I'm back from the university gait laboratory. They want a bipedal walking robot: two legs with six axes each, a pelvis, a turning waist and a box torso, without arms or head. The group writes walking controllers and wants the first robot in its students' hands this year. After that they expect two robots a year, counting partner laboratories.

What they told me:

- In its walking stance it should be 1,650 mm tall to the top of its weights, so that results compare with an adult's.
- It carries two rubber gym discs of 5 kg, one on each side of the torso. The discs are 356 mm across and 44 mm thick, with a 30.5 mm bore.
- Without the discs it may weigh 80 kg. A hoist lifts it by one handle on top, which must take 800 N.
- With the discs on it climbs single steps of 250 mm, stands on one leg for as long as an experiment lasts, and walks at 1.5 m/s.
- Standing, it passes a 700 mm doorway.
- It carries its own 72 V supply.
- The joints must give way when a foot lands early, and must know their angles at switch-on.
- Drive power must be cut by a button on the robot and from the operator's hand.
- Floors are dry and indoors. It will fall over. Students must be able to change scuffed outer parts, a joint drive or a whole leg with hand tools.

The grant allows €120,000 a robot.

We would build it in our own precision machine shop. At two a year there is no money for moulds or casting patterns, and one fitter does the assembly.

---

**What one leg has to bear**

The limits give 80 kg of robot and 10 kg of discs, or 883 N on one foot. The height leads to a thigh of 425 mm and a shin of 416 mm. On a 250 mm step the hip is about 550 mm above the upper ankle when the weight comes over it. The knee then stands 318 mm ahead of the load and needs 883 N × 0.318 m = 281 N m for a moment. A knee that bends 120° brings the ankle within about 440 mm of the hip, so the swinging foot clears the edge.

Standing on one leg loads the hip's roll axis without a pause. Pelvis, torso and discs weigh about 34.2 kg at 0.17 m, and the free leg 25.8 kg at about 0.355 m. That makes 9.81 × (34.2 × 0.17 + 25.8 × 0.355) = 147 N m.

**Gears that a foot can push back**

A 100:1 strain-wave gear would allow small motors. But a rotor's inertia is felt at the joint with the square of the ratio, so the same rotor would feel (100/19.2)² = 27 times heavier than at 19.2:1. I take wide frameless motors and a compound planetary train. A 30-tooth sun drives three stepped planets of 24 and 18 teeth, which run in a fixed ring of 78 and an output ring of 72. That gives 19.2:1.

- Knee and hip pitch: a 151 mm stator gives 19 N m × 19.2 × 0.88 = 321 N m at peak, 115 N m rated, at 10 rad/s. Both use the same drive; moving the weight 100 mm forward on a step takes 88 N m off the knee and puts it on the hip.
- Waist and hip yaw: upright, they mostly accelerate masses. A 110 mm stator gives 65 N m rated, and its peak is held to 176 N m.
- Hip roll: at 19.2:1 its motor would hold only 4.55 × 19.2 × 0.88 = 77 N m. Pinions of 21 teeth and a ring of 75 make the ratio 40, and 4.55 × 40 × 0.82 = 149 N m. The peak is held to 280 N m to spare the teeth.

One slim crossed-roller bearing, 8 mm wide, carries each output. A tube through each drive brings the output's angle back to an absolute encoder at the board, so a joint knows its position at switch-on.

**Hips that pass a door**

The three axes of each hip cross in one point. The pitch drives stand back to back on a wedge-shaped pelvis, with their axes sloping 15° down and out. The hip centres lie 176 mm along them, 2 × 176 × cos 15° = 340 mm apart. With the pitch drives outside the legs, their backs would stand 170 + 75 + 70 = 315 mm from the middle, and a frame would have to reach round each leg. The roll drive lies in a yoke, held by its output at the front and a ball bearing at the back.

**The knee's drive sits above the knee**

A 174 mm drive on the knee's own axis would lower its weight and take the room into which the shin folds. I put it 158 mm higher, on the outer thigh plate. A 60 mm crank and a link turn the shin as a parallelogram. The link's lever shrinks to 28.5 mm at full bend, where 320 N m makes 11.2 kN. The link's offset shank then sees 232 MPa, about half of what 7075 aluminium yields at. If the knee runs into its folded stop at top speed, an estimated 440 N m on a lever of 22 mm makes 20 kN and about 410 MPa. That is to be tested. The link's needle bearings bear only about 12 kN each at rest by the usual formula, so 20 kN is likely to dent them: before release they must be wider, or the stop softer.

**Two drives share the ankle**

One drive for each ankle axis would hang more weight at the foot and leave pitch to a single motor of 57 N m. Standing on one forefoot with the estimated 85 kg takes about 834 N × 0.11 m = 92 N m. So two drives lie in the shin and move the heel by cranks and rods. Together they hold 2 × 57 × 56/62 = 103 N m with the levers square, and they roll the foot by moving in opposite senses. The foot hangs on a steel cross with needle bearings. In the worst corner of travel a rod passes about 30 mm from its drive's axis and carries 176/0.030 = 5.9 kN. The long rod buckles at 9.9 kN. The heel shaft is strained more: 5.9 kN × 54.5 mm on its 17.2 mm arm is about 640 MPa, which asks for quenched and tempered 42CrMo4.

**A torso to hang things on**

The torso is a box of milled 6061 plates with sheet panels. The discs slide on 30 mm seats and are clamped by a collar and a lock nut. The lid's front and back edges, 14 mm wide, carry the handle. If they were 8 mm thick like the rest of the frame, 400 N × 266 mm / 4 on 149 mm³ would make 178 MPa, against about 275 MPa at yield. A hoisted load asks for more margin, even with the discs left on. So between the walls the edges are 14 mm thick: under 90 kg, 441 N × 266 mm / 4 on 457 mm³ is 64 MPa. The lid's 8 mm ends see more where their screws hold them: 220 N × 31 mm on 69 mm³ is about 100 MPa.

**Made in twos**

The price and the volume rule out castings and moulded covers. The loaded frames of pelvis and legs are milled from 7075. Housings are turned, then milled, and inside corners have radii that a cutter can reach. Planets and suns are hobbed from case-hardening steel, and the rings' teeth are shaped. Covers and guards are printed in nylon powder, so a scuffed one is simply printed again. One driver board serves all thirteen drives, and all reducers share the tooth counts of sun, wheel and fixed ring. The shin is itself the housing of both ankle drives, which saves two housings a leg but ties those drives to their shin.

Motors, bearings, encoders, rod ends, battery and computer are bought.

**Leads and stopping**

A 72 V, 12 Ah pack slides in behind a front hatch. Each drive has its own 60 A fuse, pair of cores and plug. A 15 mm trunk hangs free from the torso to each hip, with slack for waist and hip. From there the ankle drives' leads pass through the yaw drive's bore and run under the outer cover to the shin. The stop button and a wireless receiver lie in series with the contactor's coil, so either one cuts all drives.

**Building and mending**

Reducers go together from the front of a housing and motors from the back. The torso is built on the waist drive and screwed to the pelvis. Pitch and roll drives follow. Each finished leg is hung in its yoke while the yoke is open at the back. A leg comes off whole with its pitch drive, by eight M4 screws reached through the guard ring, once its leads are freed and its hip buffers unscrewed. A window in the inner thigh plate reaches the knee crank's screws. Dowels bring an exchanged drive back to its place.

**Check against the brief**

- Height: met, 1,650 mm in the stance.
- Mass: not shown yet. The estimate is 75 to 76 kg without discs, against 80 kg; the parts must be weighed as they come in.
- Doorway: met, about 590 mm over the thigh covers against 700 mm.
- Discs and 72 V: met, with 30 mm seats for the 30.5 mm bores and a pack of 20 cells in series.
- 250 mm step: static knee torque met, 281 against 320 N m. With the hip right above the ankle the shin would lean about 52°, but the ankle stops at 45°. So the hip must stay some 60 mm further back and the torso lean forward. The movement is to be tested.
- One-leg standing: 147 against 149 N m at hip roll. There is no real reserve, so heating is to be tested. Should weight or heat overrun it, the roll drive needs a stronger motor. If the robot grew to the 80 kg allowed, the drive would fall short.
- 1.5 m/s, and giving way at landing: to be tested.
- Handle, 800 N: to be tested by a pull before the first lift. Until handle and lid have passed one for 90 kg, the discs must come off first, since 85 kg weighs 834 N.
- Angles at switch-on: met, after each zero has been stored once.
- Power cut: met, by the button on the robot and by the hand-held transmitter that is bought with the receiver.
- Exchange with hand tools: met for outer parts, a whole leg and the waist, hip and knee drives; a roll drive takes its front cheek along. Missed for a single ankle drive, whose stator is glued into the shin, so the shin is exchanged with it. Separate housings have no room, as the 124 mm drives stand 126 mm apart between axes, and hip roll can bear only about 0.5 kg more per leg. So each robot comes with a spare shin for each side, with both drives and the knee link fitted. Whether that will do is still to be asked of the laboratory.
- €120,000: not costed. Shared boards and gears, and the absence of moulds, serve it. The spare shins add four drives to the thirteen. Release needs a full costing.
- Falls: not shown. Bumpers, rails and guards take the scuffs, but the shock on stub bars and output bearings is to be worked out.
- First robot this year: not shown. Suppliers' delivery times and our one fitter's hours have to be planned first.

Some weak spots stay open. There are no brakes, so a robot without power sinks; the drivers short their motors to slow it. It could fall on whoever pressed its button, so near people it must hang on a short catch line from an overhead rail. The jerk is to be worked out; handle and lid may need more for it, and must first pass a pull as strong. The thin stop sleeves at hip roll and ankle take only about 1 J by estimate, far less than a rotor holds at top speed, so the controller must brake first. Since students write it, the driver boards must slow these joints near their stops by themselves, or the stops must grow, before anyone else runs the robot. Standing on a forefoot leaves the ankle little margin, and what is left with the heel raised and the levers out of square must be calculated. Open vents keep the robot indoors.

The catch line is not in the model that follows, and release waits for it.

design.py (build123d, millimetres) builds the pieces and their assembly, and ends with product, the parts list, where each made piece names the folder of its shop programs. Its other words: bodies: what moves as one, the first standing still; joins: how the copies of a body hold; joints: a tree, each at 0 in the pose drawn; stops: copies that meet at the end of a range; loops: pins that close a linkage; couples: gears, screws, belts and cables; cables: drawn only; order: each copy with the way it comes from, and how far; show: about six seconds of the product at work; yearly: how many are made in a year; spec: the ratings, loads, sizes and flows of such a product; drives: what moves each axis; balances: it walks, flies, swims or balances; tolerances: datums, sizes and fits that matter, by piece. Part 1 of 5:

FILE: design.py
"""Bipedal walking robot: two six-axis legs, a pelvis, a waist and a box torso that carries two weight plates."""

import functools
import math
from collections import defaultdict
from dataclasses import dataclass, replace

from build123d import *


def both(half):
    return -half, half


# ---------------------------------------------------------------- fits and screws
LEAD_IN = 0.4  # chamfer on seats, spigots and shaft ends
EDGE_BREAK = 0.3  # cut edges that a hand meets are chamfered so much, or tumbled, and are drawn sharp
SLIP = 0.04  # a pilot's clearance, off the spigot
WIDE_SLIP = 0.12  # the same for spigots over 100 across
GRIP = 0.05  # a press fit's interference, on the shaft
HOT_GRIP = 0.09  # the same for a steel ring in an aluminium housing, which lets go of 0.06 when it is 50 degrees warmer
SEAT = 0.01  # a bearing's interference, on the shaft
UNDER = 0.02  # holes that hold a dowel or a bearing are reamed or bored so much under size
OVER = 0.02  # holes that slip over a dowel are reamed so much over size
PIN_POSITION = 0.025  # the zone for the axes of dowel holes that lie far apart, where a drive is exchanged as a whole
BOND = 0.06  # glue line, on the diameter
CLAMP_GAP = 0.2  # under a flange, so that its screws clamp a bearing ring that is 0.075 under its width; a retainer has a shim there
PITCH = {3: 0.5, 4: 0.7, 5: 0.8, 6: 1.0, 8: 1.25}
CLEAR = {3: 3.4, 4: 4.5, 5: 5.5, 6: 6.6, 8: 9}
COUNTERBORE = {3: 6.5, 4: 8, 5: 9.5, 6: 11}
CAP_HEAD = {3: 5.5, 4: 7, 5: 8.5, 6: 10, 8: 13}  # ISO 4762
CAP_KEY = {3: 2.5, 4: 3, 5: 4, 6: 5, 8: 6}
LOW_KEY = {3: 2, 4: 2.5, 5: 3, 6: 4, 8: 5}  # ISO 7380 and ISO 10642
PULL_THREAD = {6: 4}  # ISO 8735
CLINCH_D = 4.2  # the shank of a self-clinching nut M3
SUNK_HEAD = 2.24  # ISO 10642, in diameters

# ---------------------------------------------------------------- drives
# A drive's axis is z. Its housing's front face lies at z = 0, and the output points to +z.
SUN_TEETH, WHEEL_TEETH, PLANETS = 30, 24, 3  # a 3K compound planetary train
FIXED_TEETH = SUN_TEETH + 2 * WHEEL_TEETH
PRESSURE_ANGLE, BACKLASH = 20, 0.06
RING_ADDENDUM = 0.8  # in modules: the rings' tips clear the pinions' roots
FLOAT = 0.5  # end play between parts that turn past each other
ROLLER_W, ROLLER_SECTION, ROLLER_SHOULDER = 8, 8, 2.5  # slim crossed roller bearing
WEB_T, SHIELD_T, SHIELD_SPIGOT, SHIELD_NOSE_D, NOSE_THREAD = 3, 3, 2, 43, 10.5
FLANGE_SPIGOT, PILOT_D, PILOT_H, RING_THREAD = 2, 30, 3, 7.7
CARRIER_T, CARRIER_PLATE_T, CARRIER_RIM, POST_D, POST_SPREAD = 4, 3, 7, 10, 10
GREASE_WALL, GREASE_ROOM, GREASE_GAP, TIMING_MARK = 1, 0.7, 0.2, (1.5, 0.45)
PLANET_PIN_D, NEEDLE_OD, SHIM = 8, 11.05, (14, 0.2)  # the needles' race closes by 0.03 when the wheel is pressed on
DOWEL_D, DOWEL_L, LINK_DOWEL_D, LINK_DOWEL_PROUD = 4, 12, 6, 4.5
MOUNT_DOWEL_D, MOUNT_DOWEL_L, MOUNT_DOWEL_PROUD = 5, 16, 7
RING_LEAD, RING_HOLE = 2, DOWEL_D + 0.05  # a fixed ring is so far on its dowels before its seat grips it
KEY_W, KEY_L, KEY_SEAT, KEY_WAY = 3, 8, 1.8, 1.4  # DIN 6885 A
SHAFT_D, SHAFT_BORE, HUB_SEAT_D, HUB_SEAT_L, HUB_WALL = 25, 19, 26, 11, 2.5
ROTOR_BEARING = (25, 37, 7)  # 6805
CARRIER_BEARING = (25, 32, 4)  # 6705
TUBE_BEARING = (17, 23, 4)  # 6703, in the sun shaft's end: it centres the cable tube beside the output encoder's target
TUBE_D, TUBE_BORE, TUBE_TOP, TUBE_HEAD, PLUG_L = 18, 15, 9, (21, 1.5), 8
TUBE_PITCH, TUBE_THREAD, ENCODER_NUT, SPANNER_HOLES, SPANNER_PIN = 0.5, 3, (25, 2.5), (21.2, 2, 0), 2  # M17 x 0.5
LIGHTENING_D = 16
WINDING_H, WINDING_RIM, AIR_GAP = 4, 2.5, 0.6
ENCODER_D, ENCODER_H, OUTPUT_ENCODER_H, READ_HEAD, READ_HEAD_AT = 32, 5, 4, (10, 6, 7), (0, 19.7)
ENCODER_SHOULDER_D, ANGLE_CHIP_AT = 28, (-19.1, 0)  # the rotor's angle chip lies beside its magnet ring
BOARD_D, BOARD_BORE, BOARD_T, BOARD_GAP = 100, 33, 1.6, 2
BOARD_CIRCLE = (88, 3, 60)  # a bolt circle: diameter, count, first angle
THERMAL_PAD_D, THERMAL_PAD_NOTCH = 84, 8  # it reaches under all six transistors, and is notched for the board's bosses
PHASE_PADS, THERMISTOR_PAD, FAN_PAD = [(45, y) for y in (-12, 0, 12)], (40, 22), (-17, 41)  # where the wires end on the board
GUIDE_HOLES, GUIDE_D, GUIDE_BORE, GUIDE_T = [(x + 2, -y) for x, y in PHASE_PADS + [THERMISTOR_PAD]], 9.3, 7.3, BOARD_GAP - FLOAT
# An XT60 socket lies in a lane that is free of parts from edge to edge. It is soldered in facing either way, so one board serves both legs.
SOCKET_X, SOCKET, SOCKET_MOUTH, PLUG_NOSE, PLUG_END = -33, (15.5, 18, 8.3), -4, (13.4, 7.5, 6.2), 11
POWER_PINS, POWER_PIN_Y, POWER_HOLE, WIRE_HOLE, FAN_PITCH = both(3.6), 20, 2.8, 2.8, 2  # the fan's plug is a JST PH, which only the knees use
SOCKET_TABS, TAB_HOLE = [(x, y) for x in both(6.75) for y in both(POWER_PIN_Y - 6)], 1.8
CAN_X, CAN_Y, CAN_PLUG_END, CAN_H = -44.6, 8.4, 13, 2.2  # two JST GH sockets, which face away from each other
LEAD_D, CAN_D, CORE_PITCH, LEAD_BEND, PHASE_LEAD_D, THERMISTOR_LEAD_D = 3.5, 2, 3.6, 13, 3.2, 1
BUNDLE_W = 2 * CORE_PITCH + LEAD_D
LEAD_HOLES = [(SOCKET_X, way * (PLUG_END + LEAD_BEND)) for way in (1, -1)]
# End stops: a lug meets polyurethane STOP_OVER degrees beyond the joint's range. Squeezed by 40 %, this bears 20 MPa and has taken 4 J a cm3
STOP_OVER, STOP_CLEAR, BUFFER_D, BUFFER_STUD = 0.3, 0.4, 16, (4, 10)
# Waist and yaw: two lugs on two arcs take 17 J in 10 degrees, at 190 N m. The rotor holds 16 J at top speed.
LUG_HALF, BUFFER_ARC, BUFFER_RADII, BUFFER_H, BUFFER_ROOT, BUFFER_ROOT_DEEP = 8, 25, (50, 64), 6, 6, 2
# Hip pitch: a dog on the hip base meets one buffer, which takes 22 J in 8 degrees, at 330 N m. The rotor holds 21 J at top speed.
HIP_BUFFER_L, HIP_BUFFER_R, HIP_BUFFER_Z, DOG_ANGLE, DOG_ROOT, EAR_T, EAR_FOOT = 28, 81, -1.5, 14, 44, 12, (76.5, 18)


@dataclass(frozen=True)
class Gearing:
    """One size of reducer, with its output bearing and flange."""

    name: str
    module: float
    pinion_teeth: int
    pinion_w: float
    wheel_w: float
    shank_d: float
    roller_bore: float
    ring_d: float
    nose_d: float
    face: float
    link_screw: int
    link_circle: tuple
    flange_screw: int
    flange_circle: tuple
    nose_circle: tuple
    dowel_circle: tuple
    flange_dowels: tuple
    link_dowels: tuple
    retainer_t: float = 3
    hollow: tuple = ()  # a pocket in the flange's back: its diameter, and the height of its floor

    output_teeth = property(lambda g: SUN_TEETH + WHEEL_TEETH + g.pinion_teeth)
    carrier_ratio = property(lambda g: 1 / (1 - FIXED_TEETH * g.pinion_teeth / (WHEEL_TEETH * g.output_teeth)))
    planet_ratio = property(lambda g: -g.carrier_ratio * FIXED_TEETH / WHEEL_TEETH)
    ratio = property(lambda g: g.carrier_ratio * (1 + FIXED_TEETH / SUN_TEETH))  # 19.2 to 1 with pinions of 18 teeth, 40 to 1 with 21
    sun_d = property(lambda g: g.module * (SUN_TEETH + 2))
    orbit = property(lambda g: g.module * (SUN_TEETH + WHEEL_TEETH) / 2)
    carrier_r = property(lambda g: g.orbit + CARRIER_RIM)
    roller_od = property(lambda g: g.roller_bore + 2 * ROLLER_SECTION)
    retainer_bore = property(lambda g: g.roller_od - 2 * ROLLER_SHOULDER)
    web_bore = property(lambda g: g.ring_d - 20)
    carrier_front = property(lambda g: -FLANGE_SPIGOT - FLOAT)
    planet_front = property(lambda g: g.carrier_front - CARRIER_T - FLOAT)
    planet_step = property(lambda g: g.planet_front - g.pinion_w)
    planet_back = property(lambda g: g.planet_step - g.wheel_w)
    web_front = property(lambda g: g.planet_back - FLOAT)
    web_back = property(lambda g: g.web_front - WEB_T)
    sun_back = property(lambda g: g.web_front - FLOAT)
    hub_back = property(lambda g: g.sun_back - HUB_SEAT_L)
    pin_circle = property(lambda g: (2 * g.orbit, PLANETS, 0))
    post_screws = property(lambda g: (2 * g.orbit, PLANETS, 180 / PLANETS + POST_SPREAD))
    post_dowels = property(lambda g: (2 * g.orbit, PLANETS, 180 / PLANETS - POST_SPREAD))


@dataclass(frozen=True)
class Drive:
    """A frameless motor behind one of the reducers. Torques are at the output, in N m; speed in degrees a second."""

    name: str
    gear: Gearing
    stator_d: float
    stack: float
    gap_d: float
    rotor_bore: float
    slots: int
    outer_d: float
    back_screw: int
    back_circle: tuple
    rated: float
    peak: float
    speed: float
    can_end: float = 0  # where the end shield's rim ends, if it goes on as a can round the board
    wall: float = 4  # round the stator, between the ribs
    guide_x: float = 0  # how far outside their pads the motor's leads pass the end shield

    stack_front = property(lambda d: d.gear.web_back - 1 - WINDING_H)
    stack_back = property(lambda d: d.stack_front - d.stack)
    back = property(lambda d: d.stack_back - WINDING_H - 1.5)
    shield_back = property(lambda d: d.back - SHIELD_T)
    board = property(lambda d: d.shield_back - BOARD_GAP)
    shaft_end = property(lambda d: d.shield_back - ENCODER_H)
    tube_end = property(lambda d: d.shaft_end - 1 - OUTPUT_ENCODER_H)
    board_top = property(lambda d: d.board - BOARD_T)
    socket = property(lambda d: d.board_top - SOCKET[2] / 2)


SMALL = Gearing("Small", module=1, pinion_teeth=18, pinion_w=9, wheel_w=7, shank_d=15, roller_bore=90, ring_d=97, nose_d=124, face=6, link_screw=5, link_circle=(60, 6, 30),
                flange_screw=4, flange_circle=(82, 6, 0), nose_circle=(115, 8, 22.5), dowel_circle=(89, 2, 90), flange_dowels=(82, 2, 30), link_dowels=(50, 2, 0))
LARGE = Gearing("Large", module=1.25, pinion_teeth=18, pinion_w=11, wheel_w=9, shank_d=18, roller_bore=110, ring_d=117, nose_d=144, face=7, link_screw=6, link_circle=(76, 8, 22.5),
                flange_screw=4, flange_circle=(102, 8, 0), nose_circle=(134, 16, 0), dowel_circle=(109, 3, 90), flange_dowels=(102, 2, 22.5), link_dowels=(76, 2, 0), retainer_t=6, hollow=(64, 3))
SLOW = Gearing("Roll", module=1, pinion_teeth=21, pinion_w=13, wheel_w=11, shank_d=16, roller_bore=90, ring_d=97, nose_d=124, face=6, link_screw=5, link_circle=(64, 8, 22.5),
               flange_screw=3, flange_circle=(84, 6, 0), nose_circle=(115, 8, 22.5), dowel_circle=(89, 4, 0), flange_dowels=(84, 6, 30), link_dowels=(64, 4, 0))
STOUT = replace(SMALL, nose_d=130, face=12, nose_circle=(116, 16, 0), retainer_t=5, hollow=(70, 4))  # its one bearing carries the whole moment of a leg or the torso
RIBBED_BACK, ROLL_L, ROLL_NOSE, CAN_BORE, CAN_BAND = -80, 86, 7, 110, 8
MAIN = Drive("Main", LARGE, stator_d=151, stack=19, gap_d=118, rotor_bore=104, slots=36, outer_d=174, back_screw=4, back_circle=(163, 8, 22.5),
             rated=115, peak=320, speed=570, wall=3.5, guide_x=19)  # hip pitch, knee
RIBBED = Drive("Ribbed", STOUT, stator_d=110, stack=25, gap_d=84, rotor_bore=72, slots=24, outer_d=130, back_screw=4, back_circle=(119, 8, 22.5),
               rated=65, peak=176, speed=860, can_end=RIBBED_BACK)  # waist, hip yaw
ROLL = Drive("Roll", SLOW, stator_d=110, stack=29, gap_d=84, rotor_bore=72, slots=24, outer_d=130, back_screw=4, back_circle=(119, 8, 22.5),
             rated=149, peak=280, speed=570, can_end=-ROLL_L - ROLL_NOSE)
ANKLE = Drive("Ankle", SMALL, stator_d=110, stack=22, gap_d=84, rotor_bore=72, slots=24, outer_d=124, back_screw=3, back_circle=(117, 6, 30),
              rated=57, peak=176, speed=1140)
RIBS, RIB_W, RIB_FILLET, RIB_HOLE = 16, 10, 4.2, 6.5
MAIN_SHOULDER, GUARD_CIRCLE = -24, (MAIN.back_circle[0], 4, 45)
KNEE_DOWELS, PELVIS_DOWELS, NOSE_DOWELS = (MAIN.back_circle[0], 2, 0), (MAIN.back_circle[0], 2, 90), (SLOW.nose_circle[0], 2, 90)

# ---------------------------------------------------------------- skeleton and stance
CANT, HIP_REACH, THIGH, SHIN, ANKLE_HEIGHT = 15, 176, 425, 416, 85
KNEE_SET = 12  # the knee's axis lies behind those of thigh and shin, so that the folded ankle drive stays clear of the knee drive's seat
STANCE_PITCH, STANCE_ROLL, STANCE_YAW, STANCE_KNEE = 10, 1.5, 7, 22
WAIST_TURN, HIP_FORWARD, HIP_BACK, HIP_OUT, HIP_IN, HIP_TURN, KNEE_BEND = 45, 110, 30, 40, 20, 40, 120
TOES_UP, TOES_DOWN, ANKLE_ROLL = 45, 30, 20

# ---------------------------------------------------------------- pelvis, about the point where the pitch axes cross
PELVIS_FACE, PELVIS_DROP, PELVIS_R, PELVIS_BORE_R = 31, 8, 86, 72
PELVIS_DECK, PELVIS_TOP, NECK_D, PELVIS_CEILING, PELVIS_CHANNEL, PELVIS_CHANNEL_W = 80, 89, 88, 56, 76, 32
PELVIS_SLOTS, PELVIS_PORT, PELVIS_PORT_D, PELVIS_BUNG_Y = [(0, z, 34 + z // 6, 9) for z in (18, -6, -30)], (0, 58), 22, -47
PELVIS_SCREWS = {45: both(22.5), 50: [67.5 + 45 * k for k in range(6)]}  # length and angles: the short ones are where the wedge is thin
DECK_HALF = NECK_D / 2 + 7
PELVIS_DOWEL_HOLE = MOUNT_DOWEL_L - MOUNT_DOWEL_PROUD - SHIELD_T + 3
GUARD_D, GUARD_W, GUARD_FLOOR, SKIRT_T, SKIRT_L, SKIRT_ANGLE = 178, 14, 4, 3, 36, 50

# ---------------------------------------------------------------- hip, about the point where its three axes cross
ROLL_FRONT = -44  # y of the yoke ring's back face
ROLL_FACE, ROLL_BACK = ROLL_FRONT - ROLL_NOSE, ROLL_FRONT + ROLL_L  # the roll drive's two ends
YOKE_RING_T, YOKE_BACK_T, YOKE_SINK = 14, 6, 2.5
HIP_BASE = PELVIS_FACE - MAIN.shield_back + LARGE.face - HIP_REACH  # along the pitch axis
DOG_H = LARGE.face - HIP_BUFFER_Z + BUFFER_D / 2
HIP_BASE_T, HIP_HALF, HIP_PAD, HIP_PAD_H = 8, 56, 25, 16
CHEEK_FRONT, CHEEK_BACK = ROLL_FRONT - YOKE_RING_T - 2, ROLL_BACK + YOKE_BACK_T + 2  # their inner faces
CHEEK_T, FRONT_CHEEK_R, REAR_CHEEK_R, CHEEK_SINK = 9, 52, 30, 7
HIP_BEARING = (25, 47, 12)  # 6005
CHEEK_BOLTS, CHEEK_DOWELS = ([(x, HIP_BASE + HIP_PAD_H / 2) for x in both(half)] for half in (37, 49))
CHEEK_DOWEL_D, CHEEK_DOWEL_L = 8, 24
ROLL_STOP_R, ROLL_STOP_D, ROLL_BUFFER_D = 44, 14, 18  # a stud on the yoke runs in a slot of the rear cheek
CAP_D, CAP_H, CAP_SCREWS = 90, 9, [(-40, 0), (40, 0)]
SADDLE_TOP, SADDLE_BOTTOM, SADDLE_HALF, SADDLE_SHIM = -66, -77, 42, 0.5
SADDLE_MID = (SADDLE_TOP + SADDLE_BOTTOM) / 2
SADDLE_SCREWS, SADDLE_DOWELS, SADDLE_DOWEL_L = [(x, SADDLE_MID) for x in (-34, -12, 12, 34)], [(x, SADDLE_MID) for x in both(23)], 16
SADDLE_SINK = 6.5  # its screws' heads and the groove for the leads
JUNCTION, JUNCTION_SCREWS = (26, 40, 20), [(y, SADDLE_MID) for y in both(15)]
TRUNK_X, GROOVE_Z = SADDLE_HALF + 15, SADDLE_TOP - SADDLE_SINK + BUNDLE_W / 2

# ---------------------------------------------------------------- left thigh, about the hip; +x is its outer side
YAW_FRONT = SADDLE_BOTTOM - STOUT.face
HEAD_TOP, HEAD_T, HEAD_HALF, HEAD_BOTTOM = YAW_FRONT + RIBBED_BACK, 6, 49, -201
THIGH_TOP = HEAD_TOP - HEAD_T
HEAD_WINDOW = (76, 64)  # room for the yaw drive's leads
PLATE_IN, PLATE_OUT, PLATE_R, PLATE_TOP_HALF, PLATE_TIP_R = 27, 34, 88, 60, 23
KNEE_DRIVE_Z, KNEE_DRIVE_X = -267, 20
KNEE_MOUNT = KNEE_DRIVE_X - MAIN_SHOULDER
HEAD_SCREWS = [(y, z) for y in both(42) for z in (-184, -195)]
HEAD_SLEEVES, HEAD_SLEEVE, HEAD_SLEEVE_PROUD = HEAD_SCREWS[::2], (8, 5.5, 8), 3.5  # hollow dowels round the upper screws
BRIDGE_SCREWS, BRIDGE_R, BRIDGE_BOTTOM = [(-62, -210), (-72, -227)], 77, -238
BRIDGE_SLOTS = [(-11, -183, 16, 8), (11, -183, 16, 8), (0, -201, 38, 8), (0, -219, 38, 8)]
KNEE_AXIS, CRANK_WINDOW_D = (KNEE_SET, -THIGH), 110
THIGH_LEAD = (-15, -182.5)  # where the leads pass the outer plate, between two ribs of the knee drive
COVER_SCREWS = [(-55, -191), (55, -191), (-30, -370)]
CROWN_SCREWS, COVER_SEAM = [(y, z) for y in both(42) for z in both(52)], (-346, 1, 0.6)  # about the knee drive; height, width and depth
COVER_WALL, COVER_FOOT, COVER_STEP, COVER_RIM = 2, 3, 23, 52
# Cover sections, from the top down at even steps: front edge, back edge, crown, corner radius.
OUTER_COVER = [(-56, 56, 93, 26), (-72, 72, 104, 28), (-86, 86, 107, 28), (-92, 92, 108, 28), (-94, 94, 108, 28), (-91, 91, 108, 28), (-83, 84, 105, 27),
               (-72, 75, 99, 24), (-61, 63, 91, 21), (-51, 54, 82, 18), (-41, 46, 73, 15), (-31, 38, 64, 12), (-16, 26, 55, 10)]
INNER_COVER = [(-60, 60, 50, 9), (-71, 69, 55, 16), (-81, 79, 57, 19), (-86, 86, 57, 19), (-88, 88, 57, 19), (-85, 84, 57, 19), (-76, 70, 56, 19),
               (-65, 45, 55, 18), (-55, 36, 54, 17), (-44, 34, 52, 15), (-33, 35, 50, 13), (-23, 35, 48, 11), (-6, 22, 44, 7)]
VENTS = [(way * (3 + length / 2), KNEE_DRIVE_Z + 13 * row, length, 5) for way in (1, -1) for row, length in zip(range(-3, 4), (32, 42, 47, 48, 47, 42, 32))]
KNEE_SIGHT = [(6, 0, 20, 8)]  # an upright slot in the inner cover, over the knee shaft's screw
RIM_RELIEF = [((0, 56), (-300, -460)), ((-30, 0), (-435, -460))]  # the inner cover's rim stands back for the upper ankle drive, and ends blunt
TOP_VENTS = [(y, -185, 30, 11) for y in both(26)]
FAN, FAN_T, FAN_SEAT, THIGH_FAN_AT = 50, 10, 104, (6, KNEE_DRIVE_Z)
FAN_HOLES = [(u, v) for u in both(20) for v in both(20)]

# ---------------------------------------------------------------- knee: crank, link and shin make a parallelogram
KNEE_CRANK, KNEE_LUG_ANGLE, KNEE_LINK = 60, 36, math.hypot(THIGH + KNEE_DRIVE_Z, KNEE_SET)
LINK_LEAN = math.degrees(math.asin(KNEE_SET / KNEE_LINK))
CRANK_DISC_D, CRANK_HUB_D, CRANK_GAP, CRANK_CHEEK_T, CRANK_CIRCLE = 94, 38, 6, 6, (27, 3, 60)
CRANK_DOWELS, CRANK_SUNK = (27, 3, 0), 0.4  # the link passes over the sunk screw heads
LINK_T, LINK_W, LINK_EYE_R, LINK_SET = 11.6, 14, 13, 5.5  # the shank is set forward, clear of the crank's hub and the knee at both stops
LINK_NEEDLES, KNEE_NEEDLES, ANKLE_NEEDLES = (12, 16, 10), (20, 26, 16), (10, 14, 10)  # HN1210, HK2016, HN1010
KNEE_SPIGOT, WASHER_T = 3, 0.95
# A block between the plates stops the shin itself. A pair of buffers takes 26 J in KNEE_GIVE degrees; the rotor's 21 J at top speed give 440 N m
KNEE_GIVE, KNEE_BUFFER_L, STRAIGHT_BUFFERS, FOLDED_BUFFERS = 6.5, 16, (43, 16), (160, 10)  # the way that the shin pushes each pair, and half its spacing
KNEE_BLOCK_Z, KNEE_BLOCK_SCREW, KNEE_BLOCK_DOWELS, KNEE_BLOCK_PROUD = (52, 83), [(0, 68)], [(-10, 77), (8, 77)], 5.5  # about the knee's axis

# ---------------------------------------------------------------- left shin, about its own axis at the knee's height
SHIN_HALF, KNEE_HUB_R, LUG_R, LUG_SLOT, ANKLE_EYE_R = 26, 21, 14, 14, 21
DRIVE_HALF, DRIVE_BOSS_R = -ANKLE.back / 2, ANKLE.outer_d / 2 - 0.2  # round each ankle drive the shin is as wide as the drive is long
UPPER_DRIVE_Z, LOWER_DRIVE_Z = -88, -214
DRIVE_TILT = {UPPER_DRIVE_Z: -22.5, LOWER_DRIVE_Z: 22.5}  # turns the leads toward the knee's axis and the shin's window, clear of the cranks
STANCE_CRANK = {UPPER_DRIVE_Z: 20, LOWER_DRIVE_Z: 33}
SHIN_FRONT = [(-37, 49), (-71, -150), (-20, -SHIN)]  # one arc
SHIN_WINDOWS, SHIN_LEAD = (-66, 58), (-54, (UPPER_DRIVE_Z + LOWER_DRIVE_Z) / 2)  # their outer edges, and where the leads pass the front one
SHIN_POCKETS = [([(-52, -280), (-32, -363), (17, -363), (17, -280)], 4), ([(-53, -45), (-35, 32), (-9, 22), (-12, -24)], 16)]  # corners, and the web that stays
FORK_HALF, FORK_DEPTH = 16, 46
ANKLE_COVER_D, ANKLE_COVER_H, ANKLE_COVER_FOOT, LEAD_SEAL, LEAD_SEAL_Y = 117, 18, 4, (16, 7), 47.5
SEAL_CORE, SEAL_CAN, OVER_SOCKET = 2.1, -5.7, 6.1  # places in a seal; the lower drive's cores pass over the upper one's socket
# Guard sections: height, front, half width.
KNEE_PAD = [(56, -52, 17), (39, -65, 22), (22, -74, 24), (5, -80, 25), (-12, -84, 25)]
SHIN_GUARD = [(-14, -85, 25), (-58, -94, 25), (-102, -99, 25), (-146, -101, 25), (-190, -100, 25), (-234, -96, 25), (-278, -89, 24), (-322, -76, 23), (-366, -52, 20)]
PAD_SCREWS, SHIN_GUARD_SCREWS = [(0, 9), (0, -2)], [(0, -54), (0, -190), (0, -272)]
TIE_Z, TIE_W, TIE_FRONT = -350, 4.8, -64

# ---------------------------------------------------------------- ankle and foot, about the ankle's centre
# The crank is longer than the heel's arm: with the foot on both of its stops a rod still passes 30 from its drive's axis.
ANKLE_CRANK, ANKLE_CRANK_T, ANKLE_CRANK_HUB_R, ANKLE_CRANK_TIP_R, ANKLE_CRANK_BOSS, ANKLE_CRANK_WINDOW = 62, 8, 37, 12, 18, 9
STUD_D, STUD_L, STUD_HEAD = 14, 20, (17, 2)
HEEL_PIN, HEEL_SHAFT_D, HEEL_BOSS_R, HEEL_POST = (53, 18), 18, 14, 46
BALL_D, BALL_BORE, BALL_W, BALL_NECK, EYE_D, EYE_W = 21, 10, 18, 13, 28, 8
ROD_END_L, ROD_D, ROD_THREAD, ROD_ENGAGED, JAM_NUT = 36, 8, 22, 12, (13, 4)
BALL_SCREW, BALL_THREAD, BALL_WASHER = 5, 10.5, (15, 5.3, 1)
ROD_BODY_D, HEEL_ARM_D = 10, 17.2
HEEL_SHAFT_HALF = DRIVE_HALF + SMALL.face + STUD_L
ANKLE_BALL_X = HEEL_SHAFT_HALF + BALL_W / 2
CROSS_T, POST_IN, POST_TOP, KEEL_HALF, KEEL_BASE_HALF, KEEL_BASE_T, KEEL_GAP = 18, 23, 11, 10, 26, 6, -36
# The pitch pin slides in by hand and is kept by two washers. The roll pins go in tight by 0.02, short of their raceways, against a mandrel in the pitch bore.
CROSS_PIN_D, PITCH_PIN_L, ROLL_PIN_L = ANKLE_NEEDLES[0], 2 * SHIN_HALF + FLOAT, 27.5
PITCH_BORE, ROLL_BORE = CROSS_PIN_D + SEAT, CROSS_PIN_D - UNDER
# The cross has a vee on top, for a stop pin in the shin's fork, and one below, for a ridge on the keel
PITCH_STOP_R, PITCH_STOP_D, PITCH_BUFFER_D, PITCH_VEE = 24, 10, 14, 30
RIDGE_W, RIDGE_TOP, RIDGE_CAP, ROLL_VEE, VEE_LAND = 8, -17.5, 1.5, 45, 1
SOLE_T, FOOT_T, HEEL, TOE_BEND, TOE_L, TOE_ANGLE, TOE_R = 12, 6, 85, -126, 30, 22, 14
FOOT_HALF, HEEL_HALF, TOE_HALF, FOOT_WIDEST, FOOT_CORNER, SOLE_INSET = 54, 46, 42, -40, 12, 1.5
FOOT_TOP = SOLE_T + FOOT_T - ANKLE_HEIGHT
KEEL_FRONT, KEEL_BACK, INSTEP = -108, 66, -42
KEEL_PADS = [(KEEL_FRONT, -85), (-29, -11), (45, KEEL_BACK)]
KEEL_WINDOWS, KEEL_WINDOW_D = [(y, -48) for y in (-30, -10, 10, 30)], 14
FOOT_WINDOWS = [(both(10), (-112, 72)), ((29, 43), (-68, 8)), ((-43, -29), (-68, 8))]
KEEL_SCREWS = [(x, y) for x in both(18) for y in (-95, -20, 55)]
FOOT_COVER_SCREWS = [(x, y) for x in both(34) for y in (-80, 20)]

# ---------------------------------------------------------------- torso, about the middle of its underside
TORSO_HALF, TORSO_DEEP, TORSO_H, FRAME_T, SKIN_T, LID_SKIN, PANEL_T = 137, 86, 428, 8, 1.5, 2, 1.5
LID_EDGE_T = 14  # the lid's front and back edges carry the handle
WALL_IN, WALL_MID, PANEL_Y = TORSO_HALF - FRAME_T, TORSO_HALF - FRAME_T / 2, TORSO_DEEP + PANEL_T
FRAME_SCREWS, FLOOR_SCREWS = [(x, y) for x in both(WALL_MID) for y in (-48, 0, 48)], [(y, FRAME_T / 2) for y in (-42, 0, 42)]
PANEL_EDGE_SCREWS = [(x, z) for x in (-56, 0, 56) for z in (FRAME_T / 2, TORSO_H - FRAME_T / 2)]
PANEL_SIDE_SCREWS = [(x, z) for x in both(WALL_MID) for z in (110, 210, 310)]
BUMPER_L, BUMPER_T, BUMPER_LAP, BUMPER_DEEP, BUMPER_SCREW = 40, 6, 9, 32, 22
BUMPER_HOLES = [(FRAME_T / 2, BUMPER_SCREW), (BUMPER_SCREW, FRAME_T / 2)]
BUMPER_SCREWS = [(x * (TORSO_HALF - u), TORSO_H / 2 + z * (TORSO_H / 2 - v)) for x in (1, -1) for z in (1, -1) for u, v in BUMPER_HOLES]
HATCH_HALF, HATCH_Z, HATCH_LAP = 104, (86, 282), 11
HATCH_SCREWS = [(x, HATCH_Z[1] - 5) for x in (-84, -28, 28, 84)] + [(x, HATCH_Z[0] + 5) for x in (-50, 0, 50)] + [(x, z) for x in both(HATCH_HALF - 5) for z in (HATCH_Z[0] + 5, 140, 200, 260)]
BAND_HALF, BAND_Z, BAND_T, BAND_SCREWS = 123, (10, 84), 12, [(x, z) for x in both(108) for z in (22, 70)]
RAIL_Z, RAIL_W, RAIL_OUT, RAIL_BAR, RAIL_POSTS = (6, 290), 12, 42, 12, (BUMPER_SCREW, 85, 274)
RAIL_SCREWS = [(x, z) for z in RAIL_POSTS for x in both(WALL_MID)]
BAR_Z, BAR_D, BAR_BORE, BAR_END, BAR_FLANGE_D, BAR_FLANGE_T, BAR_CIRCLE = 333, 28, 20, 275, 70, 14, (52, 4, 45)
BAR_THREAD, BAR_PITCH = 30, 1.5  # the seat takes plates of the 30 mm standard
WEIGHT_D, WEIGHT_T, COLLAR_D, COLLAR_T, COLLAR_WEB, BAR_SUNK = 356, 44, 134, 8, 3.5, 1
LOCK_NUT = (45, 7)  # KM6, jammed against the collar
BAR_SEAT_END = BAR_FLANGE_T + WEIGHT_T + COLLAR_T + LOCK_NUT[1] + 1
BAR_THREAD_END = BAR_FLANGE_T + WEIGHT_T - 3
WAIST_RECESS, FLOOR_POCKET, GROMMET_HOLE, GROMMET_BORE, TRUNK_HOLE = 2, 5, 18, 14, 20
WAIST_HOLES = [(0, 0), (LEAD_HOLES[0][1], -SOCKET_X)]  # over the waist drive's bore and its plug
WALL_POCKETS = [((24, 88), 4), ((106, 196), 4), ((202, 241), 4), ((257, 288), 4), ((296, 370), 36), ((376, 404), 4)]  # heights, and where each begins beside the middle
HANDLE_SPAN, HANDLE_H, HANDLE_D = 112, 34, 14
RECEIVER, RECEIVER_AT = (46, 90, 12), (52, 152)
LID_HOLES, TRUNK_HOLES, TRUNK_D = [(-96, 30), (-24, -20), (24, 10), (78, -30)], [(-42, 71), (42, 71)], 15
BATTERY, BATTERY_GRIP, STRAP_W, STRAP_T = (180, 130, 150), (90, 20, 14), 25, 1.5
SHELF_Z, SHELF_T, SHELF_BED, SHELF_WINDOWS = 92, 12, 6, [(9, 84), (96, 116)]
CAGE_TOP = SHELF_Z + 2 * SHELF_BED + BATTERY[2] + 1  # a second shelf lies upside down over the pack
SHELF_SCREWS = [(y, z) for z in (SHELF_Z + SHELF_T / 2, CAGE_TOP - SHELF_T / 2) for y in (-62, -7, 7, 62)]
HATCH_BUFFERS, HATCH_BUFFER_D = [(x, z) for x in both(76) for z in (110, 236)], 15
BATTERY_PLUG, BATTERY_PLUG_NOSE, BATTERY_PLUG_AT, MAIN_LEAD_D = (72, 36, 22.3), (46, 22, 16), (-49, 141), 8  # the hatch keeps the plug in its socket
COMPUTER, COMPUTER_Z, COMPUTER_HOLES = (128, 88, 40), 368, [(x, y) for x in both(55) for y in both(27)]
FLOOR_UNITS = {  # size, place
    "Inertial sensor": ((36, 24, 12), (0, 72)),
    "Contactor": ((52, 66, 58), (-99, -40)),
    "Fuse": ((34, 76, 34), (-106, 34)),
    "Converter": ((54, 76, 22), (98, -34)),
    "Distributor": ((132, 22, 74), (0, -72)),
    "Brake chopper": ((50, 40, 30), (98, 32)),
}
RESISTOR, RESISTOR_AT, THERMOSTAT_SCREWS = (84, 60, 26), (2, 374), [(x, 0) for x in both(12)]  # high on the back panel, beside the fan
STOP_BUTTON_AT, KEY_SWITCH_AT, BACK_FAN_AT, BUS_BOARD_AT = (70, 370), (90, 56), (-70, 370), (0, 296)
SWITCH_D, SWITCH_COLLAR, SWITCH_THREAD, SWITCH_DEEP = 22, (29.5, 11, 0), 13, 47
BUS_PLUGS = {"supply": (34, 0), "computer": (0, 20), "CAN": (14, -20), "button": (24, 20), "receiver": (-34, 0), "coil": (-22, -20), "fan": (-24, 20)}
PLUG_PITCH = {"PH": FAN_PITCH, "XH": 2.5, "VH": 3.96}  # JST series
BUS_BOARD, BUS_BOARD_HOLES, STANDOFF_H = (90, 56), [(x, y) for x in both(40) for y in both(23)], 12


# ================================================================ features, used inside BuildPart
def polar(radius, angle):
    return radius * math.cos(math.radians(angle)), radius * math.sin(math.radians(angle))


def circle_points(diameter, count, first):
    return [polar(diameter / 2, first + k * 360 / count) for k in range(count)]


def around(centre, points):
    return [(centre[0] + u, centre[1] + v) for u, v in points]


def top(z):
    """The face at height z that looks up. Points on top and bottom are (x, y)."""
    return lambda x, y: Plane((x, y, z), (1, 0, 0), (0, 0, 1)).location


def bottom(z):
    return lambda x, y: Plane((x, y, z), (1, 0, 0), (0, 0, -1)).location


def flank(x, way):
    """The face at x that looks to +x or -x. Points on it are (y, z)."""
    return lambda y, z: Plane((x, y, z), (0, 1, 0), (way, 0, 0)).location


def facing(y, way):
    """The face at y that looks to +y (back) or -y (front). Points on it are (x, z)."""
    return lambda x, z: Plane((x, y, z), (1, 0, 0), (0, way, 0)).location


def drill(face, points, diameter, depth):
    with Locations(*[face(*p) for p in points]):
        Cylinder(diameter / 2, depth, align=(Align.CENTER, Align.CENTER, Align.MAX), mode=Mode.SUBTRACT)


def boss(face, points, diameter, height):
    with Locations(*[face(*p) for p in points]):
        Cylinder(diameter / 2, height, align=(Align.CENTER, Align.CENTER, Align.MIN))


def tap(face, points, size, depth):
    """Blind threads, with the core drilled two pitches deeper."""
    drill(face, points, size, depth)
    drill(face, points, size - PITCH[size], depth + 2 * PITCH[size])


def counterbore(face, points, size, sink, depth):
    drill(face, points, COUNTERBORE[size], sink)
    drill(face, points, CLEAR[size], depth)


def mouth(face, points, diameter, width=LEAD_IN):
    """A 45 degree chamfer on holes."""
    with Locations(*[face(*p) for p in points]):
        Cone(diameter / 2 - 0.1, diameter / 2 + width, width + 0.1, align=(Align.CENTER, Align.CENTER, Align.MAX), mode=Mode.SUBTRACT)


def seat(face, points, diameter, depth):
    """Reamed or bored holes with their lead-in."""
    drill(face, points, diameter, depth)
    mouth(face, points, diameter)


def countersink(face, points, size, depth, below=0):
    drill(face, points, CLEAR[size], depth)
    mouth(face, points, CLEAR[size], (SUNK_HEAD * size - CLEAR[size]) / 2 + below)


def turned(outside, inside=(), lead=LEAD_IN, mode=Mode.ADD, at=Location()):
    """A stepped round body about z. Steps are (diameter, from, to), listed from the top down; outer corners are chamfered."""
    bore = inside or [(0, outside[0][1], outside[-1][2])]
    path = [(d / 2, z) for d, a, b in outside for z in (a, b)] + [(d / 2, z) for d, a, b in bore[::-1] for z in (b, a)]
    outline = []
    for before, corner, after in zip(path[-1:] + path, path, path[1:] + path):
        come, go = Vector(corner) - Vector(before), Vector(after) - Vector(corner)
        if lead and corner[0] and come.cross(go).Z < 0 and min(come.length, go.length) > 2.4 * lead:
            outline += [Vector(corner) - come.normalized() * lead, Vector(corner) + go.normalized() * lead]
        else:
            outline.append(Vector(corner))
    with BuildSketch(Plane.XZ) as section:
        Polygon(*outline[::-1], align=None)
    revolve(at * section.sketch, Axis.Z.located(at), mode=mode)


def slab(outline, plane, start, end, mode=Mode.ADD):
    """A flat outline, extruded between two heights over a plane."""
    extrude(plane.offset(start) * outline, end - start, dir=plane.z_dir, mode=mode)


def across(outline, x0, x1, mode=Mode.ADD):
    """An outline in (y, z), extruded from side to side."""
    slab(outline, Plane.YZ, x0, x1, mode)


def fore_aft(outline, y0, y1, mode=Mode.ADD):
    """An outline in (x, z), extruded from front to back."""
    slab(outline, Plane.XZ, -y1, -y0, mode)


def block(xs, ys, zs, corner=0, mode=Mode.ADD):
    slab(patch(xs, ys, corner), Plane.XY, *sorted(zs), mode)


def patch(us, vs, corner=0):
    size = abs(us[1] - us[0]), abs(vs[1] - vs[0])
    with BuildSketch() as outline, Locations((sum(us) / 2, sum(vs) / 2)):
        RectangleRounded(*size, corner) if corner else Rectangle(*size)
    return outline.sketch


def rounded(points, corner):
    with BuildSketch() as outline:
        Polygon(*points, align=None)
        fillet(outline.vertices(), corner)
    return outline.sketch


def lever(one, one_r, other, other_r):
    """Two circles and what lies between their tangents."""
    span = Vector(other) - Vector(one)
    heading, spread = math.degrees(math.atan2(span.Y, span.X)), math.degrees(math.acos((one_r - other_r) / span.length))
    near = [Vector(one) + Vector(polar(one_r, heading + angle)) for angle in (spread, 180, -spread)]
    far = [Vector(other) + Vector(polar(other_r, heading + angle)) for angle in (-spread, 0, spread)]
    with BuildSketch() as outline:
        with BuildLine():
            ThreePointArc(near)
            Line(near[2], far[0])
            ThreePointArc(far)
            Line(far[2], near[0])
        make_face()
    return outline.sketch


def slots(rows):
    """Each row is a slot's centre, length and width."""
    with BuildSketch() as outline:
        for u, v, length, width in rows:
            with Locations((u, v)):
                SlotOverall(length, width)
    return outline.sketch


def sector(radius, start, end):
    with BuildSketch() as outline:
        with BuildLine():
            ThreePointArc(*[polar(radius, angle) for angle in (start, (start + end) / 2, end)])
            Polyline(polar(radius, end), (0, 0), polar(radius, start))
        make_face()
    return outline.sketch


def corners(sketch, hollow=True):
    """The sharp corners of a sketch that point into it, or those that point out of it."""
    face, found = sketch.face(), []
    for vertex in face.vertices():
        ends = [(edge, t) for edge in face.edges() for t in (0, 1) if (edge @ t - Vector(vertex)).length < 1e-4]
        between = sum(((edge % t) * (1 - 2 * t) for edge, t in ends), Vector())
        if between.length > 0.1 and face.is_inside(Vector(vertex) + between.normalized() * 0.05) != hollow:
            found.append(vertex)
    return found


def on(frame, face):
    """A face of something that stands in another frame."""
    return lambda u, v: frame * face(u, v)


def other_hand(part, about=Plane.YZ):
    with BuildPart() as mirrored:
        mirror(part, about=about)
    return mirrored.part


def gear_outline(module, teeth, addendum=1.0, dedendum=1.25, thinner=BACKLASH, first=0.0):
    """Involute teeth, one of them at the angle first. With the depths swapped it is the opening of a ring gear."""
    pitch_r = module * teeth / 2
    base_r, tip_r, root_r = pitch_r * math.cos(math.radians(PRESSURE_ANGLE)), pitch_r + addendum * module, pitch_r - dedendum * module
    foot_r = max(base_r, root_r)
    involute = lambda r: math.sqrt((r / base_r) ** 2 - 1) - math.acos(base_r / r)
    half = lambda r: math.degrees((math.pi * module / 2 - thinner) / (2 * pitch_r) + involute(pitch_r) - involute(max(r, base_r)))
    edges = []
    for k in range(teeth):
        middle = first + k * 360 / teeth
        at = lambda r, side: polar(r, middle + side * half(r))
        for side in (-1, 1):
            edges.append(Edge.make_three_point_arc(at(foot_r, side), at((foot_r + tip_r) / 2, side), at(tip_r, side)))
            if foot_r > root_r:
                edges.append(Edge.make_line(at(root_r, side), at(foot_r, side)))
        edges.append(Edge.make_line(at(tip_r, -1), at(tip_r, 1)))
        edges.append(Edge.make_line(at(root_r, 1), polar(root_r, middle + 360 / teeth - half(root_r))))
    return Face(Wire(edges))


def ring_opening(module, teeth):
    return gear_outline(module, teeth, 1.25, RING_ADDENDUM, -BACKLASH)


# ================================================================ reducer, in three sizes
def fixed_ring(g):
    front = g.planet_step - FLOAT
    with BuildPart() as ring:
        turned([(g.ring_d + HOT_GRIP, front, g.web_front)])
        slab(ring_opening(g.module, FIXED_TEETH), Plane.XY, g.web_front, front, Mode.SUBTRACT)
        drill(top(front), circle_points(*g.dowel_circle), RING_HOLE, g.wheel_w)
    return ring.part


def output_ring(g):
    back, seat_d = g.planet_step + FLOAT, g.roller_bore + SEAT
    with BuildPart() as ring:
        turned([(seat_d, -FLANGE_SPIGOT, -ROLLER_W), (g.roller_bore + 2 * ROLLER_SHOULDER, -ROLLER_W, -ROLLER_W - 2), (g.roller_bore, -ROLLER_W - 2, back)])
        slab(ring_opening(g.module, g.output_teeth), Plane.XY, back, 0, Mode.SUBTRACT)
        tap(top(-FLANGE_SPIGOT), circle_points(*g.flange_circle), g.flange_screw, RING_THREAD)
        drill(top(0), circle_points(*g.flange_dowels), g.flange_screw + OVER, -back)  # dowels of the screws' size
    return ring.part


def planet_pinion(g):
    with BuildPart() as pinion:
        slab(gear_outline(g.module, g.pinion_teeth), Plane.XY, g.planet_step, g.planet_front)
        boss(bottom(g.planet_step), [(0, 0)], g.shank_d + GRIP, g.wheel_w)
        chamfer(pinion.edges().sort_by(Axis.Z)[0], LEAD_IN)
        drill(top(0), [(0, 0)], NEEDLE_OD, -g.planet_back)
    return pinion.part


def timing_mark(g):
    """Under the wheel's tooth that the jig sets in line with a tooth of the pinion."""
    return g.module * (WHEEL_TEETH / 2 - 1.75), 0, g.planet_back


def planet_wheel(g):
    with BuildPart() as wheel:  # apart from its pinion, so that the hob can run out
        slab(gear_outline(g.module, WHEEL_TEETH), Plane.XY, g.planet_back, g.planet_step)
        seat(top(g.planet_step), [(0, 0)], g.shank_d, g.wheel_w)
        with Locations(timing_mark(g)):
            Cone(TIMING_MARK[0] / 2, 0, TIMING_MARK[1], align=(Align.CENTER, Align.CENTER, Align.MIN), mode=Mode.SUBTRACT)
    return wheel.part


def carrier(g):
    back = g.carrier_front - CARRIER_T
    with BuildPart() as cage:
        boss(top(back), [(0, 0)], 2 * g.carrier_r, CARRIER_T)
        for one, other in zip(circle_points(*g.post_screws), circle_points(*g.post_dowels)):
            slab(lever(one, POST_D / 2, other, POST_D / 2), Plane.XY, g.web_front, back)
        seat(bottom(back), [(0, 0)], CARRIER_BEARING[1] - UNDER, CARRIER_T)
        seat(bottom(back), circle_points(*g.pin_circle), PLANET_PIN_D - UNDER, CARRIER_T)
        tap(bottom(g.web_front), circle_points(*g.post_screws), 3, 7)
        seat(bottom(g.web_front), circle_points(*g.post_dowels), DOWEL_D - UNDER, DOWEL_L - CARRIER_PLATE_T + 1.5)  # the dowels take the planets' tilting couple
    return cage.part

def carrier_plate(g):
    with BuildPart() as plate:
        boss(bottom(g.web_front), [(0, 0)], 2 * g.carrier_r, CARRIER_PLATE_T)
        drill(top(g.web_front), [(0, 0)], g.sun_d + 2, CARRIER_PLATE_T)
        seat(top(g.web_front), circle_points(*g.pin_circle), PLANET_PIN_D, CARRIER_PLATE_T)
        seat(top(g.web_front), circle_points(*g.post_dowels), DOWEL_D + OVER, CARRIER_PLATE_T)
        countersink(bottom(g.web_front - CARRIER_PLATE_T), circle_points(*g.post_screws), 3, CARRIER_PLATE_T)
    return plate.part


def grease_shield(g):
    """Shuts the gears off from the motor, with a narrow gap round the rotor hub's boss. Its lip lies on the housing's web at z = 0."""
    front, floor, back = WEB_T - 1, -GREASE_ROOM, -GREASE_ROOM - GREASE_WALL
    with BuildPart() as shield:
        turned([(g.web_bore - WIDE_SLIP, front, 0), (g.web_bore + 4, 0, back)], [(g.web_bore - 4, front, floor), (g.sun_d + 2 * GREASE_GAP, floor, back)], lead=0.2)
    return shield.part


def output_flange(g):
    end, rim, holes = g.carrier_front - CARRIER_BEARING[2], g.roller_bore + 2 * ROLLER_SHOULDER, g.face + FLANGE_SPIGOT
    spigot, pilot = CLAMP_GAP - FLANGE_SPIGOT, g.face + PILOT_H
    with BuildPart() as flange:
        turned([(PILOT_D - SLIP, pilot, g.face), (rim, g.face, 0), (g.roller_bore - SLIP, 0, spigot), (CARRIER_BEARING[0] + 2, spigot, g.carrier_front), (CARRIER_BEARING[0] + SEAT, g.carrier_front, end)],
               [(TUBE_HEAD[0] + 1, pilot, TUBE_TOP - TUBE_HEAD[1]), (TUBE_D, TUBE_TOP - TUBE_HEAD[1], end)])
        if g.hollow:
            turned([(g.hollow[0], g.hollow[1], spigot)], [(CARRIER_BEARING[0] + 3, g.hollow[1], spigot)], 0, Mode.SUBTRACT)
        if g is STOUT:
            with BuildSketch(mode=Mode.PRIVATE) as lugs:
                Circle(rim / 2)
                for middle in (0, 180):
                    add(sector(BUFFER_RADII[1], middle - LUG_HALF, middle + LUG_HALF))
                fillet(corners(lugs), 2.2)
            slab(lugs.sketch - patch(both(PILOT_D / 2), both(PILOT_D / 2)), Plane.XY, g.retainer_t + STOP_CLEAR, g.face)
        counterbore(top(g.face), circle_points(*g.flange_circle), g.flange_screw, g.face - 1.5, holes)
        drill(top(g.face), circle_points(*g.link_circle), g.link_screw, holes)  # tapped for the link
        for circle, diameter in ((g.flange_dowels, g.flange_screw), (g.link_dowels, LINK_DOWEL_D)):
            seat(top(g.face), circle_points(*circle), diameter - UNDER, holes)
    return flange.part


def clamping_ring(g, height):
    """It is screwed down flat on the housing. A shim in its recess, peeled to the measured bearing, nips the outer ring by 0.03."""
    turned([(g.nose_d, height, 0)], [(g.retainer_bore, height, CLAMP_GAP), (g.roller_od + 0.4, CLAMP_GAP, 0)])


def stop_ring(travel):
    """The retainer of a ribbed drive that turns so far each way. Each of its two blocks holds the roots of two buffers."""
    g, face = STOUT, travel + STOP_OVER + LUG_HALF + BUFFER_ARC
    height = g.retainer_t + BUFFER_H
    with BuildPart() as ring:
        clamping_ring(g, height)
        for middle in (0, 180):
            slab(sector(g.nose_d, middle - face, middle + face), Plane.XY, g.retainer_t, height, Mode.SUBTRACT)
        for place in arc_buffers(travel):
            root = (place * Pos(sum(BUFFER_RADII) / 2, BUFFER_ROOT_DEEP)).position
            drill(top(height), [(root.X, root.Y)], BUFFER_ROOT, BUFFER_H)
        for z, screws in stop_ring_screws():
            countersink(top(z), screws, 4, z)
    return ring.part


def stop_ring_screws():
    """Height and places: of those in the open, and of the two that go through the blocks."""
    screws = circle_points(*STOUT.nose_circle)
    return (STOUT.retainer_t, [p for p in screws if abs(p[0]) > 1]), (STOUT.retainer_t + BUFFER_H, [p for p in screws if abs(p[0]) < 1])


def arc_buffers(travel):
    """The first two end the joint's range below and above."""
    face = travel + STOP_OVER + LUG_HALF + BUFFER_ARC
    return [Pos(0, 0, STOUT.retainer_t + BUFFER_H / 2) * Rot(0, 0, middle + way * face) * Rot(90 - 90 * way, 0, 0) for middle in (0, 180) for way in (-1, 1)]


def make_stop_buffer():
    with BuildSketch() as outline:
        add(sector(BUFFER_RADII[1], -BUFFER_ARC, 0))
        Circle(BUFFER_RADII[0], mode=Mode.SUBTRACT)
        with Locations((sum(BUFFER_RADII) / 2, BUFFER_ROOT_DEEP)):
            Circle(BUFFER_ROOT / 2 + 0.1)
    with BuildPart() as buffer:
        slab(outline.sketch, Plane.XY, *both(BUFFER_H / 2))
    return buffer.part


def hip_buffers(side):
    """Where the buffers stand on a pitch stop ring's ears, for the low and the high end of the range; z points at the dog."""
    ends = sorted(side * (90 + angle) for angle in (-HIP_FORWARD, HIP_BACK))
    return [Rot(0, 0, end + way * (STOP_OVER + DOG_ANGLE)) * facing(way * HIP_BUFFER_L / 2, -way)(HIP_BUFFER_R, HIP_BUFFER_Z) for end, way in zip(ends, (-1, 1))]


def pitch_stop_ring():
    """The left hip's retainer. Two ears reach back outside the housing's nose."""
    g, (foot_r, foot_arc) = LARGE, EAR_FOOT
    with BuildSketch() as outline:
        Circle(g.nose_d / 2)
        for end, way in ((90 - HIP_FORWARD, -1), (90 + HIP_BACK, 1)):
            turn = Rot(0, 0, end + way * (STOP_OVER + DOG_ANGLE))
            add(turn * patch((g.retainer_bore / 2, HIP_BUFFER_R + BUFFER_D / 2), (way * HIP_BUFFER_L / 2, way * (HIP_BUFFER_L / 2 + EAR_T))))
            add(turn * sector(foot_r, *sorted((way * DOG_ANGLE, way * (DOG_ANGLE + foot_arc)))))
        fillet(corners(outline), 2.7)
        Circle(g.nose_d / 2 - 1, mode=Mode.SUBTRACT)
    with BuildPart() as ring:
        clamping_ring(g, g.retainer_t)
        slab(outline.sketch, Plane.XY, HIP_BUFFER_Z - BUFFER_D / 2, g.retainer_t)
        drill(top(0), [(0, 0)], g.nose_d + 0.2, BUFFER_D)
        countersink(top(g.retainer_t), circle_points(*g.nose_circle), 4, g.retainer_t)
        for place in hip_buffers(1):
            drill(on(place, top(0)), [(0, 0)], BUFFER_STUD[0], EAR_T)  # M4
    return ring.part


def make_small_fixed_ring():
    return fixed_ring(SMALL)


def make_large_fixed_ring():
    return fixed_ring(LARGE)


def make_roll_fixed_ring():
    return fixed_ring(SLOW)


def make_small_output_ring():
    return output_ring(SMALL)


def make_large_output_ring():
    return output_ring(LARGE)


def make_roll_output_ring():
    return output_ring(SLOW)


def make_small_planet_pinion():
    return planet_pinion(SMALL)


def make_large_planet_pinion():
    return planet_pinion(LARGE)


def make_roll_planet_pinion():
    return planet_pinion(SLOW)


def make_small_planet_wheel():
    return planet_wheel(SMALL)


def make_large_planet_wheel():
    return planet_wheel(LARGE)


def make_roll_planet_wheel():
    return planet_wheel(SLOW)


def make_small_carrier():
    return carrier(SMALL)


def make_large_carrier():
    return carrier(LARGE)


def make_roll_carrier():
    return carrier(SLOW)


def make_small_carrier_plate():
    return carrier_plate(SMALL)


def make_large_carrier_plate():
    return carrier_plate(LARGE)


def make_roll_carrier_plate():
    return carrier_plate(SLOW)


def make_small_output_flange():
    return output_flange(SMALL)


def make_ribbed_output_flange():
    return output_flange(STOUT)


def make_large_output_flange():
    return output_flange(LARGE)


def make_roll_output_flange():
    return output_flange(SLOW)


def make_small_bearing_retainer():
    with BuildPart() as retainer:
        clamping_ring(SMALL, SMALL.retainer_t)
        drill(top(SMALL.retainer_t), circle_points(*SMALL.nose_circle), CLEAR[4], SMALL.retainer_t)
    return retainer.part


def make_large_bearing_retainer():
    with BuildPart() as retainer:
        clamping_ring(LARGE, LARGE.retainer_t)
        countersink(top(LARGE.retainer_t), circle_points(*LARGE.nose_circle), 4, LARGE.retainer_t)
    return retainer.part


def make_waist_stop_ring():
    return stop_ring(WAIST_TURN)


def make_yaw_stop_ring():
    return stop_ring(HIP_TURN)


def make_left_pitch_stop_ring():
    return pitch_stop_ring()


def make_right_pitch_stop_ring():
    return other_hand(pitch_stop_ring(), Plane.XZ)


def make_small_grease_shield():
    return grease_shield(SMALL)


def make_large_grease_shield():
    return grease_shield(LARGE)


# ================================================================ motor side, in four sizes
def key_seat(g):
    """The floor of the keyway in the sun shaft."""
    return Plane((HUB_SEAT_D / 2 - KEY_SEAT, 0, g.sun_back - HUB_SEAT_L / 2), (0, 0, 1), (1, 0, 0))


def sun_shaft(d):
    g = d.gear
    with BuildPart() as shaft:
        turned([(HUB_SEAT_D + GRIP, g.planet_back, g.hub_back), (SHAFT_D + SEAT, g.hub_back, d.shaft_end)])
        slab(gear_outline(g.module, SUN_TEETH, first=180 / SUN_TEETH), Plane.XY, g.sun_back, g.planet_step - FLOAT)
        drill(top(0), [(0, 0)], SHAFT_BORE, -d.shaft_end)
        drill(bottom(d.shaft_end), [(0, 0)], TUBE_BEARING[1] + OVER, TUBE_BEARING[2] + FLOAT)  # the outer ring slides in it, even with the encoder ring pressed on
        mouth(bottom(d.shaft_end), [(0, 0)], TUBE_BEARING[1] + OVER, 0.3)
        slab(slots([(0, 0, KEY_L, KEY_W)]), key_seat(g), 0, KEY_W, Mode.SUBTRACT)
    return shaft.part


def rotor_hub(d):
    g = d.gear
    web, shoulder, end = g.web_back - 2.5, d.stack_front + 1, d.stack_back - 1
    with BuildPart() as hub:
        turned([(g.sun_d, g.sun_back, g.hub_back + 1), (HUB_SEAT_D + 2.5, g.hub_back + 1, g.hub_back)], [(HUB_SEAT_D, g.sun_back, g.hub_back)])
        turned([(d.rotor_bore + 4, web, shoulder), (d.rotor_bore - BOND, shoulder, end)], [(HUB_SEAT_D + 2, web, d.stack_front), (d.rotor_bore - 2 * HUB_WALL, d.stack_front, end)])
        drill(top(web), circle_points((d.rotor_bore - 2 * HUB_WALL + g.sun_d) / 2, 6, 0), 12, web - d.stack_front)
        block((0, HUB_SEAT_D / 2 + KEY_WAY), both((KEY_W + OVER) / 2), (g.hub_back, g.sun_back), mode=Mode.SUBTRACT)
    return hub.part


def rib_outline(d):
    with BuildSketch() as outline:
        Circle(d.stator_d / 2 + d.wall)
        with PolarLocations(d.outer_d / 2, RIBS):
            Rectangle(d.outer_d - d.stator_d, RIB_W)
        fillet(outline.vertices().filter_by(lambda v: math.hypot(v.X, v.Y) < d.outer_d / 2), RIB_FILLET)
    return outline.sketch


def end_shield(d):
    """Carries both rotor bearings, one on each side of a rib, and the driver board."""
    g, bearing_d, bearing_w = d.gear, ROTOR_BEARING[1] - UNDER, ROTOR_BEARING[2]
    nose, spigot, end = g.hub_back, d.back + SHIELD_SPIGOT, d.can_end or d.shield_back
    with BuildPart() as shield:
        turned([(SHIELD_NOSE_D, nose, d.back), (d.outer_d, d.back, d.shield_back)],
               [(bearing_d, nose, nose - bearing_w), (bearing_d - 3, nose - bearing_w, d.shield_back + bearing_w), (bearing_d, d.shield_back + bearing_w, d.shield_back)])
        turned([(d.stator_d - WIDE_SLIP, spigot, d.back - 1)], [(d.stator_d - 3, spigot, d.back - 1)])
        if d.can_end:
            turned([(d.outer_d, d.shield_back + 1, d.can_end)], [(CAN_BORE, d.shield_back + 1, d.can_end)])
        if d is not ANKLE:
            slab(rib_outline(d), Plane.XY, end, 0, Mode.INTERSECT)
        if d.can_end:
            turned([(d.outer_d, d.can_end + CAN_BAND, d.can_end)], [(CAN_BORE + 2, d.can_end + CAN_BAND, d.can_end)], lead=0)
        bosses = circle_points(*BOARD_CIRCLE) + CROWN_SCREWS * (d is MAIN)
        boss(bottom(d.shield_back), bosses, 7, BOARD_GAP)
        drill(bottom(d.board), bosses, 3, BOARD_GAP + SHIELD_T)  # M3
        drill(top(d.back), circle_points(*d.back_circle), CLEAR[d.back_screw], d.back - end)
        drill(top(d.back), around((d.guide_x, 0), GUIDE_HOLES), GUIDE_D + 0.3, SHIELD_T)
        if d is MAIN:
            seat(bottom(d.shield_back), circle_points(*PELVIS_DOWELS), MOUNT_DOWEL_D + OVER, SHIELD_T)
    return shield.part
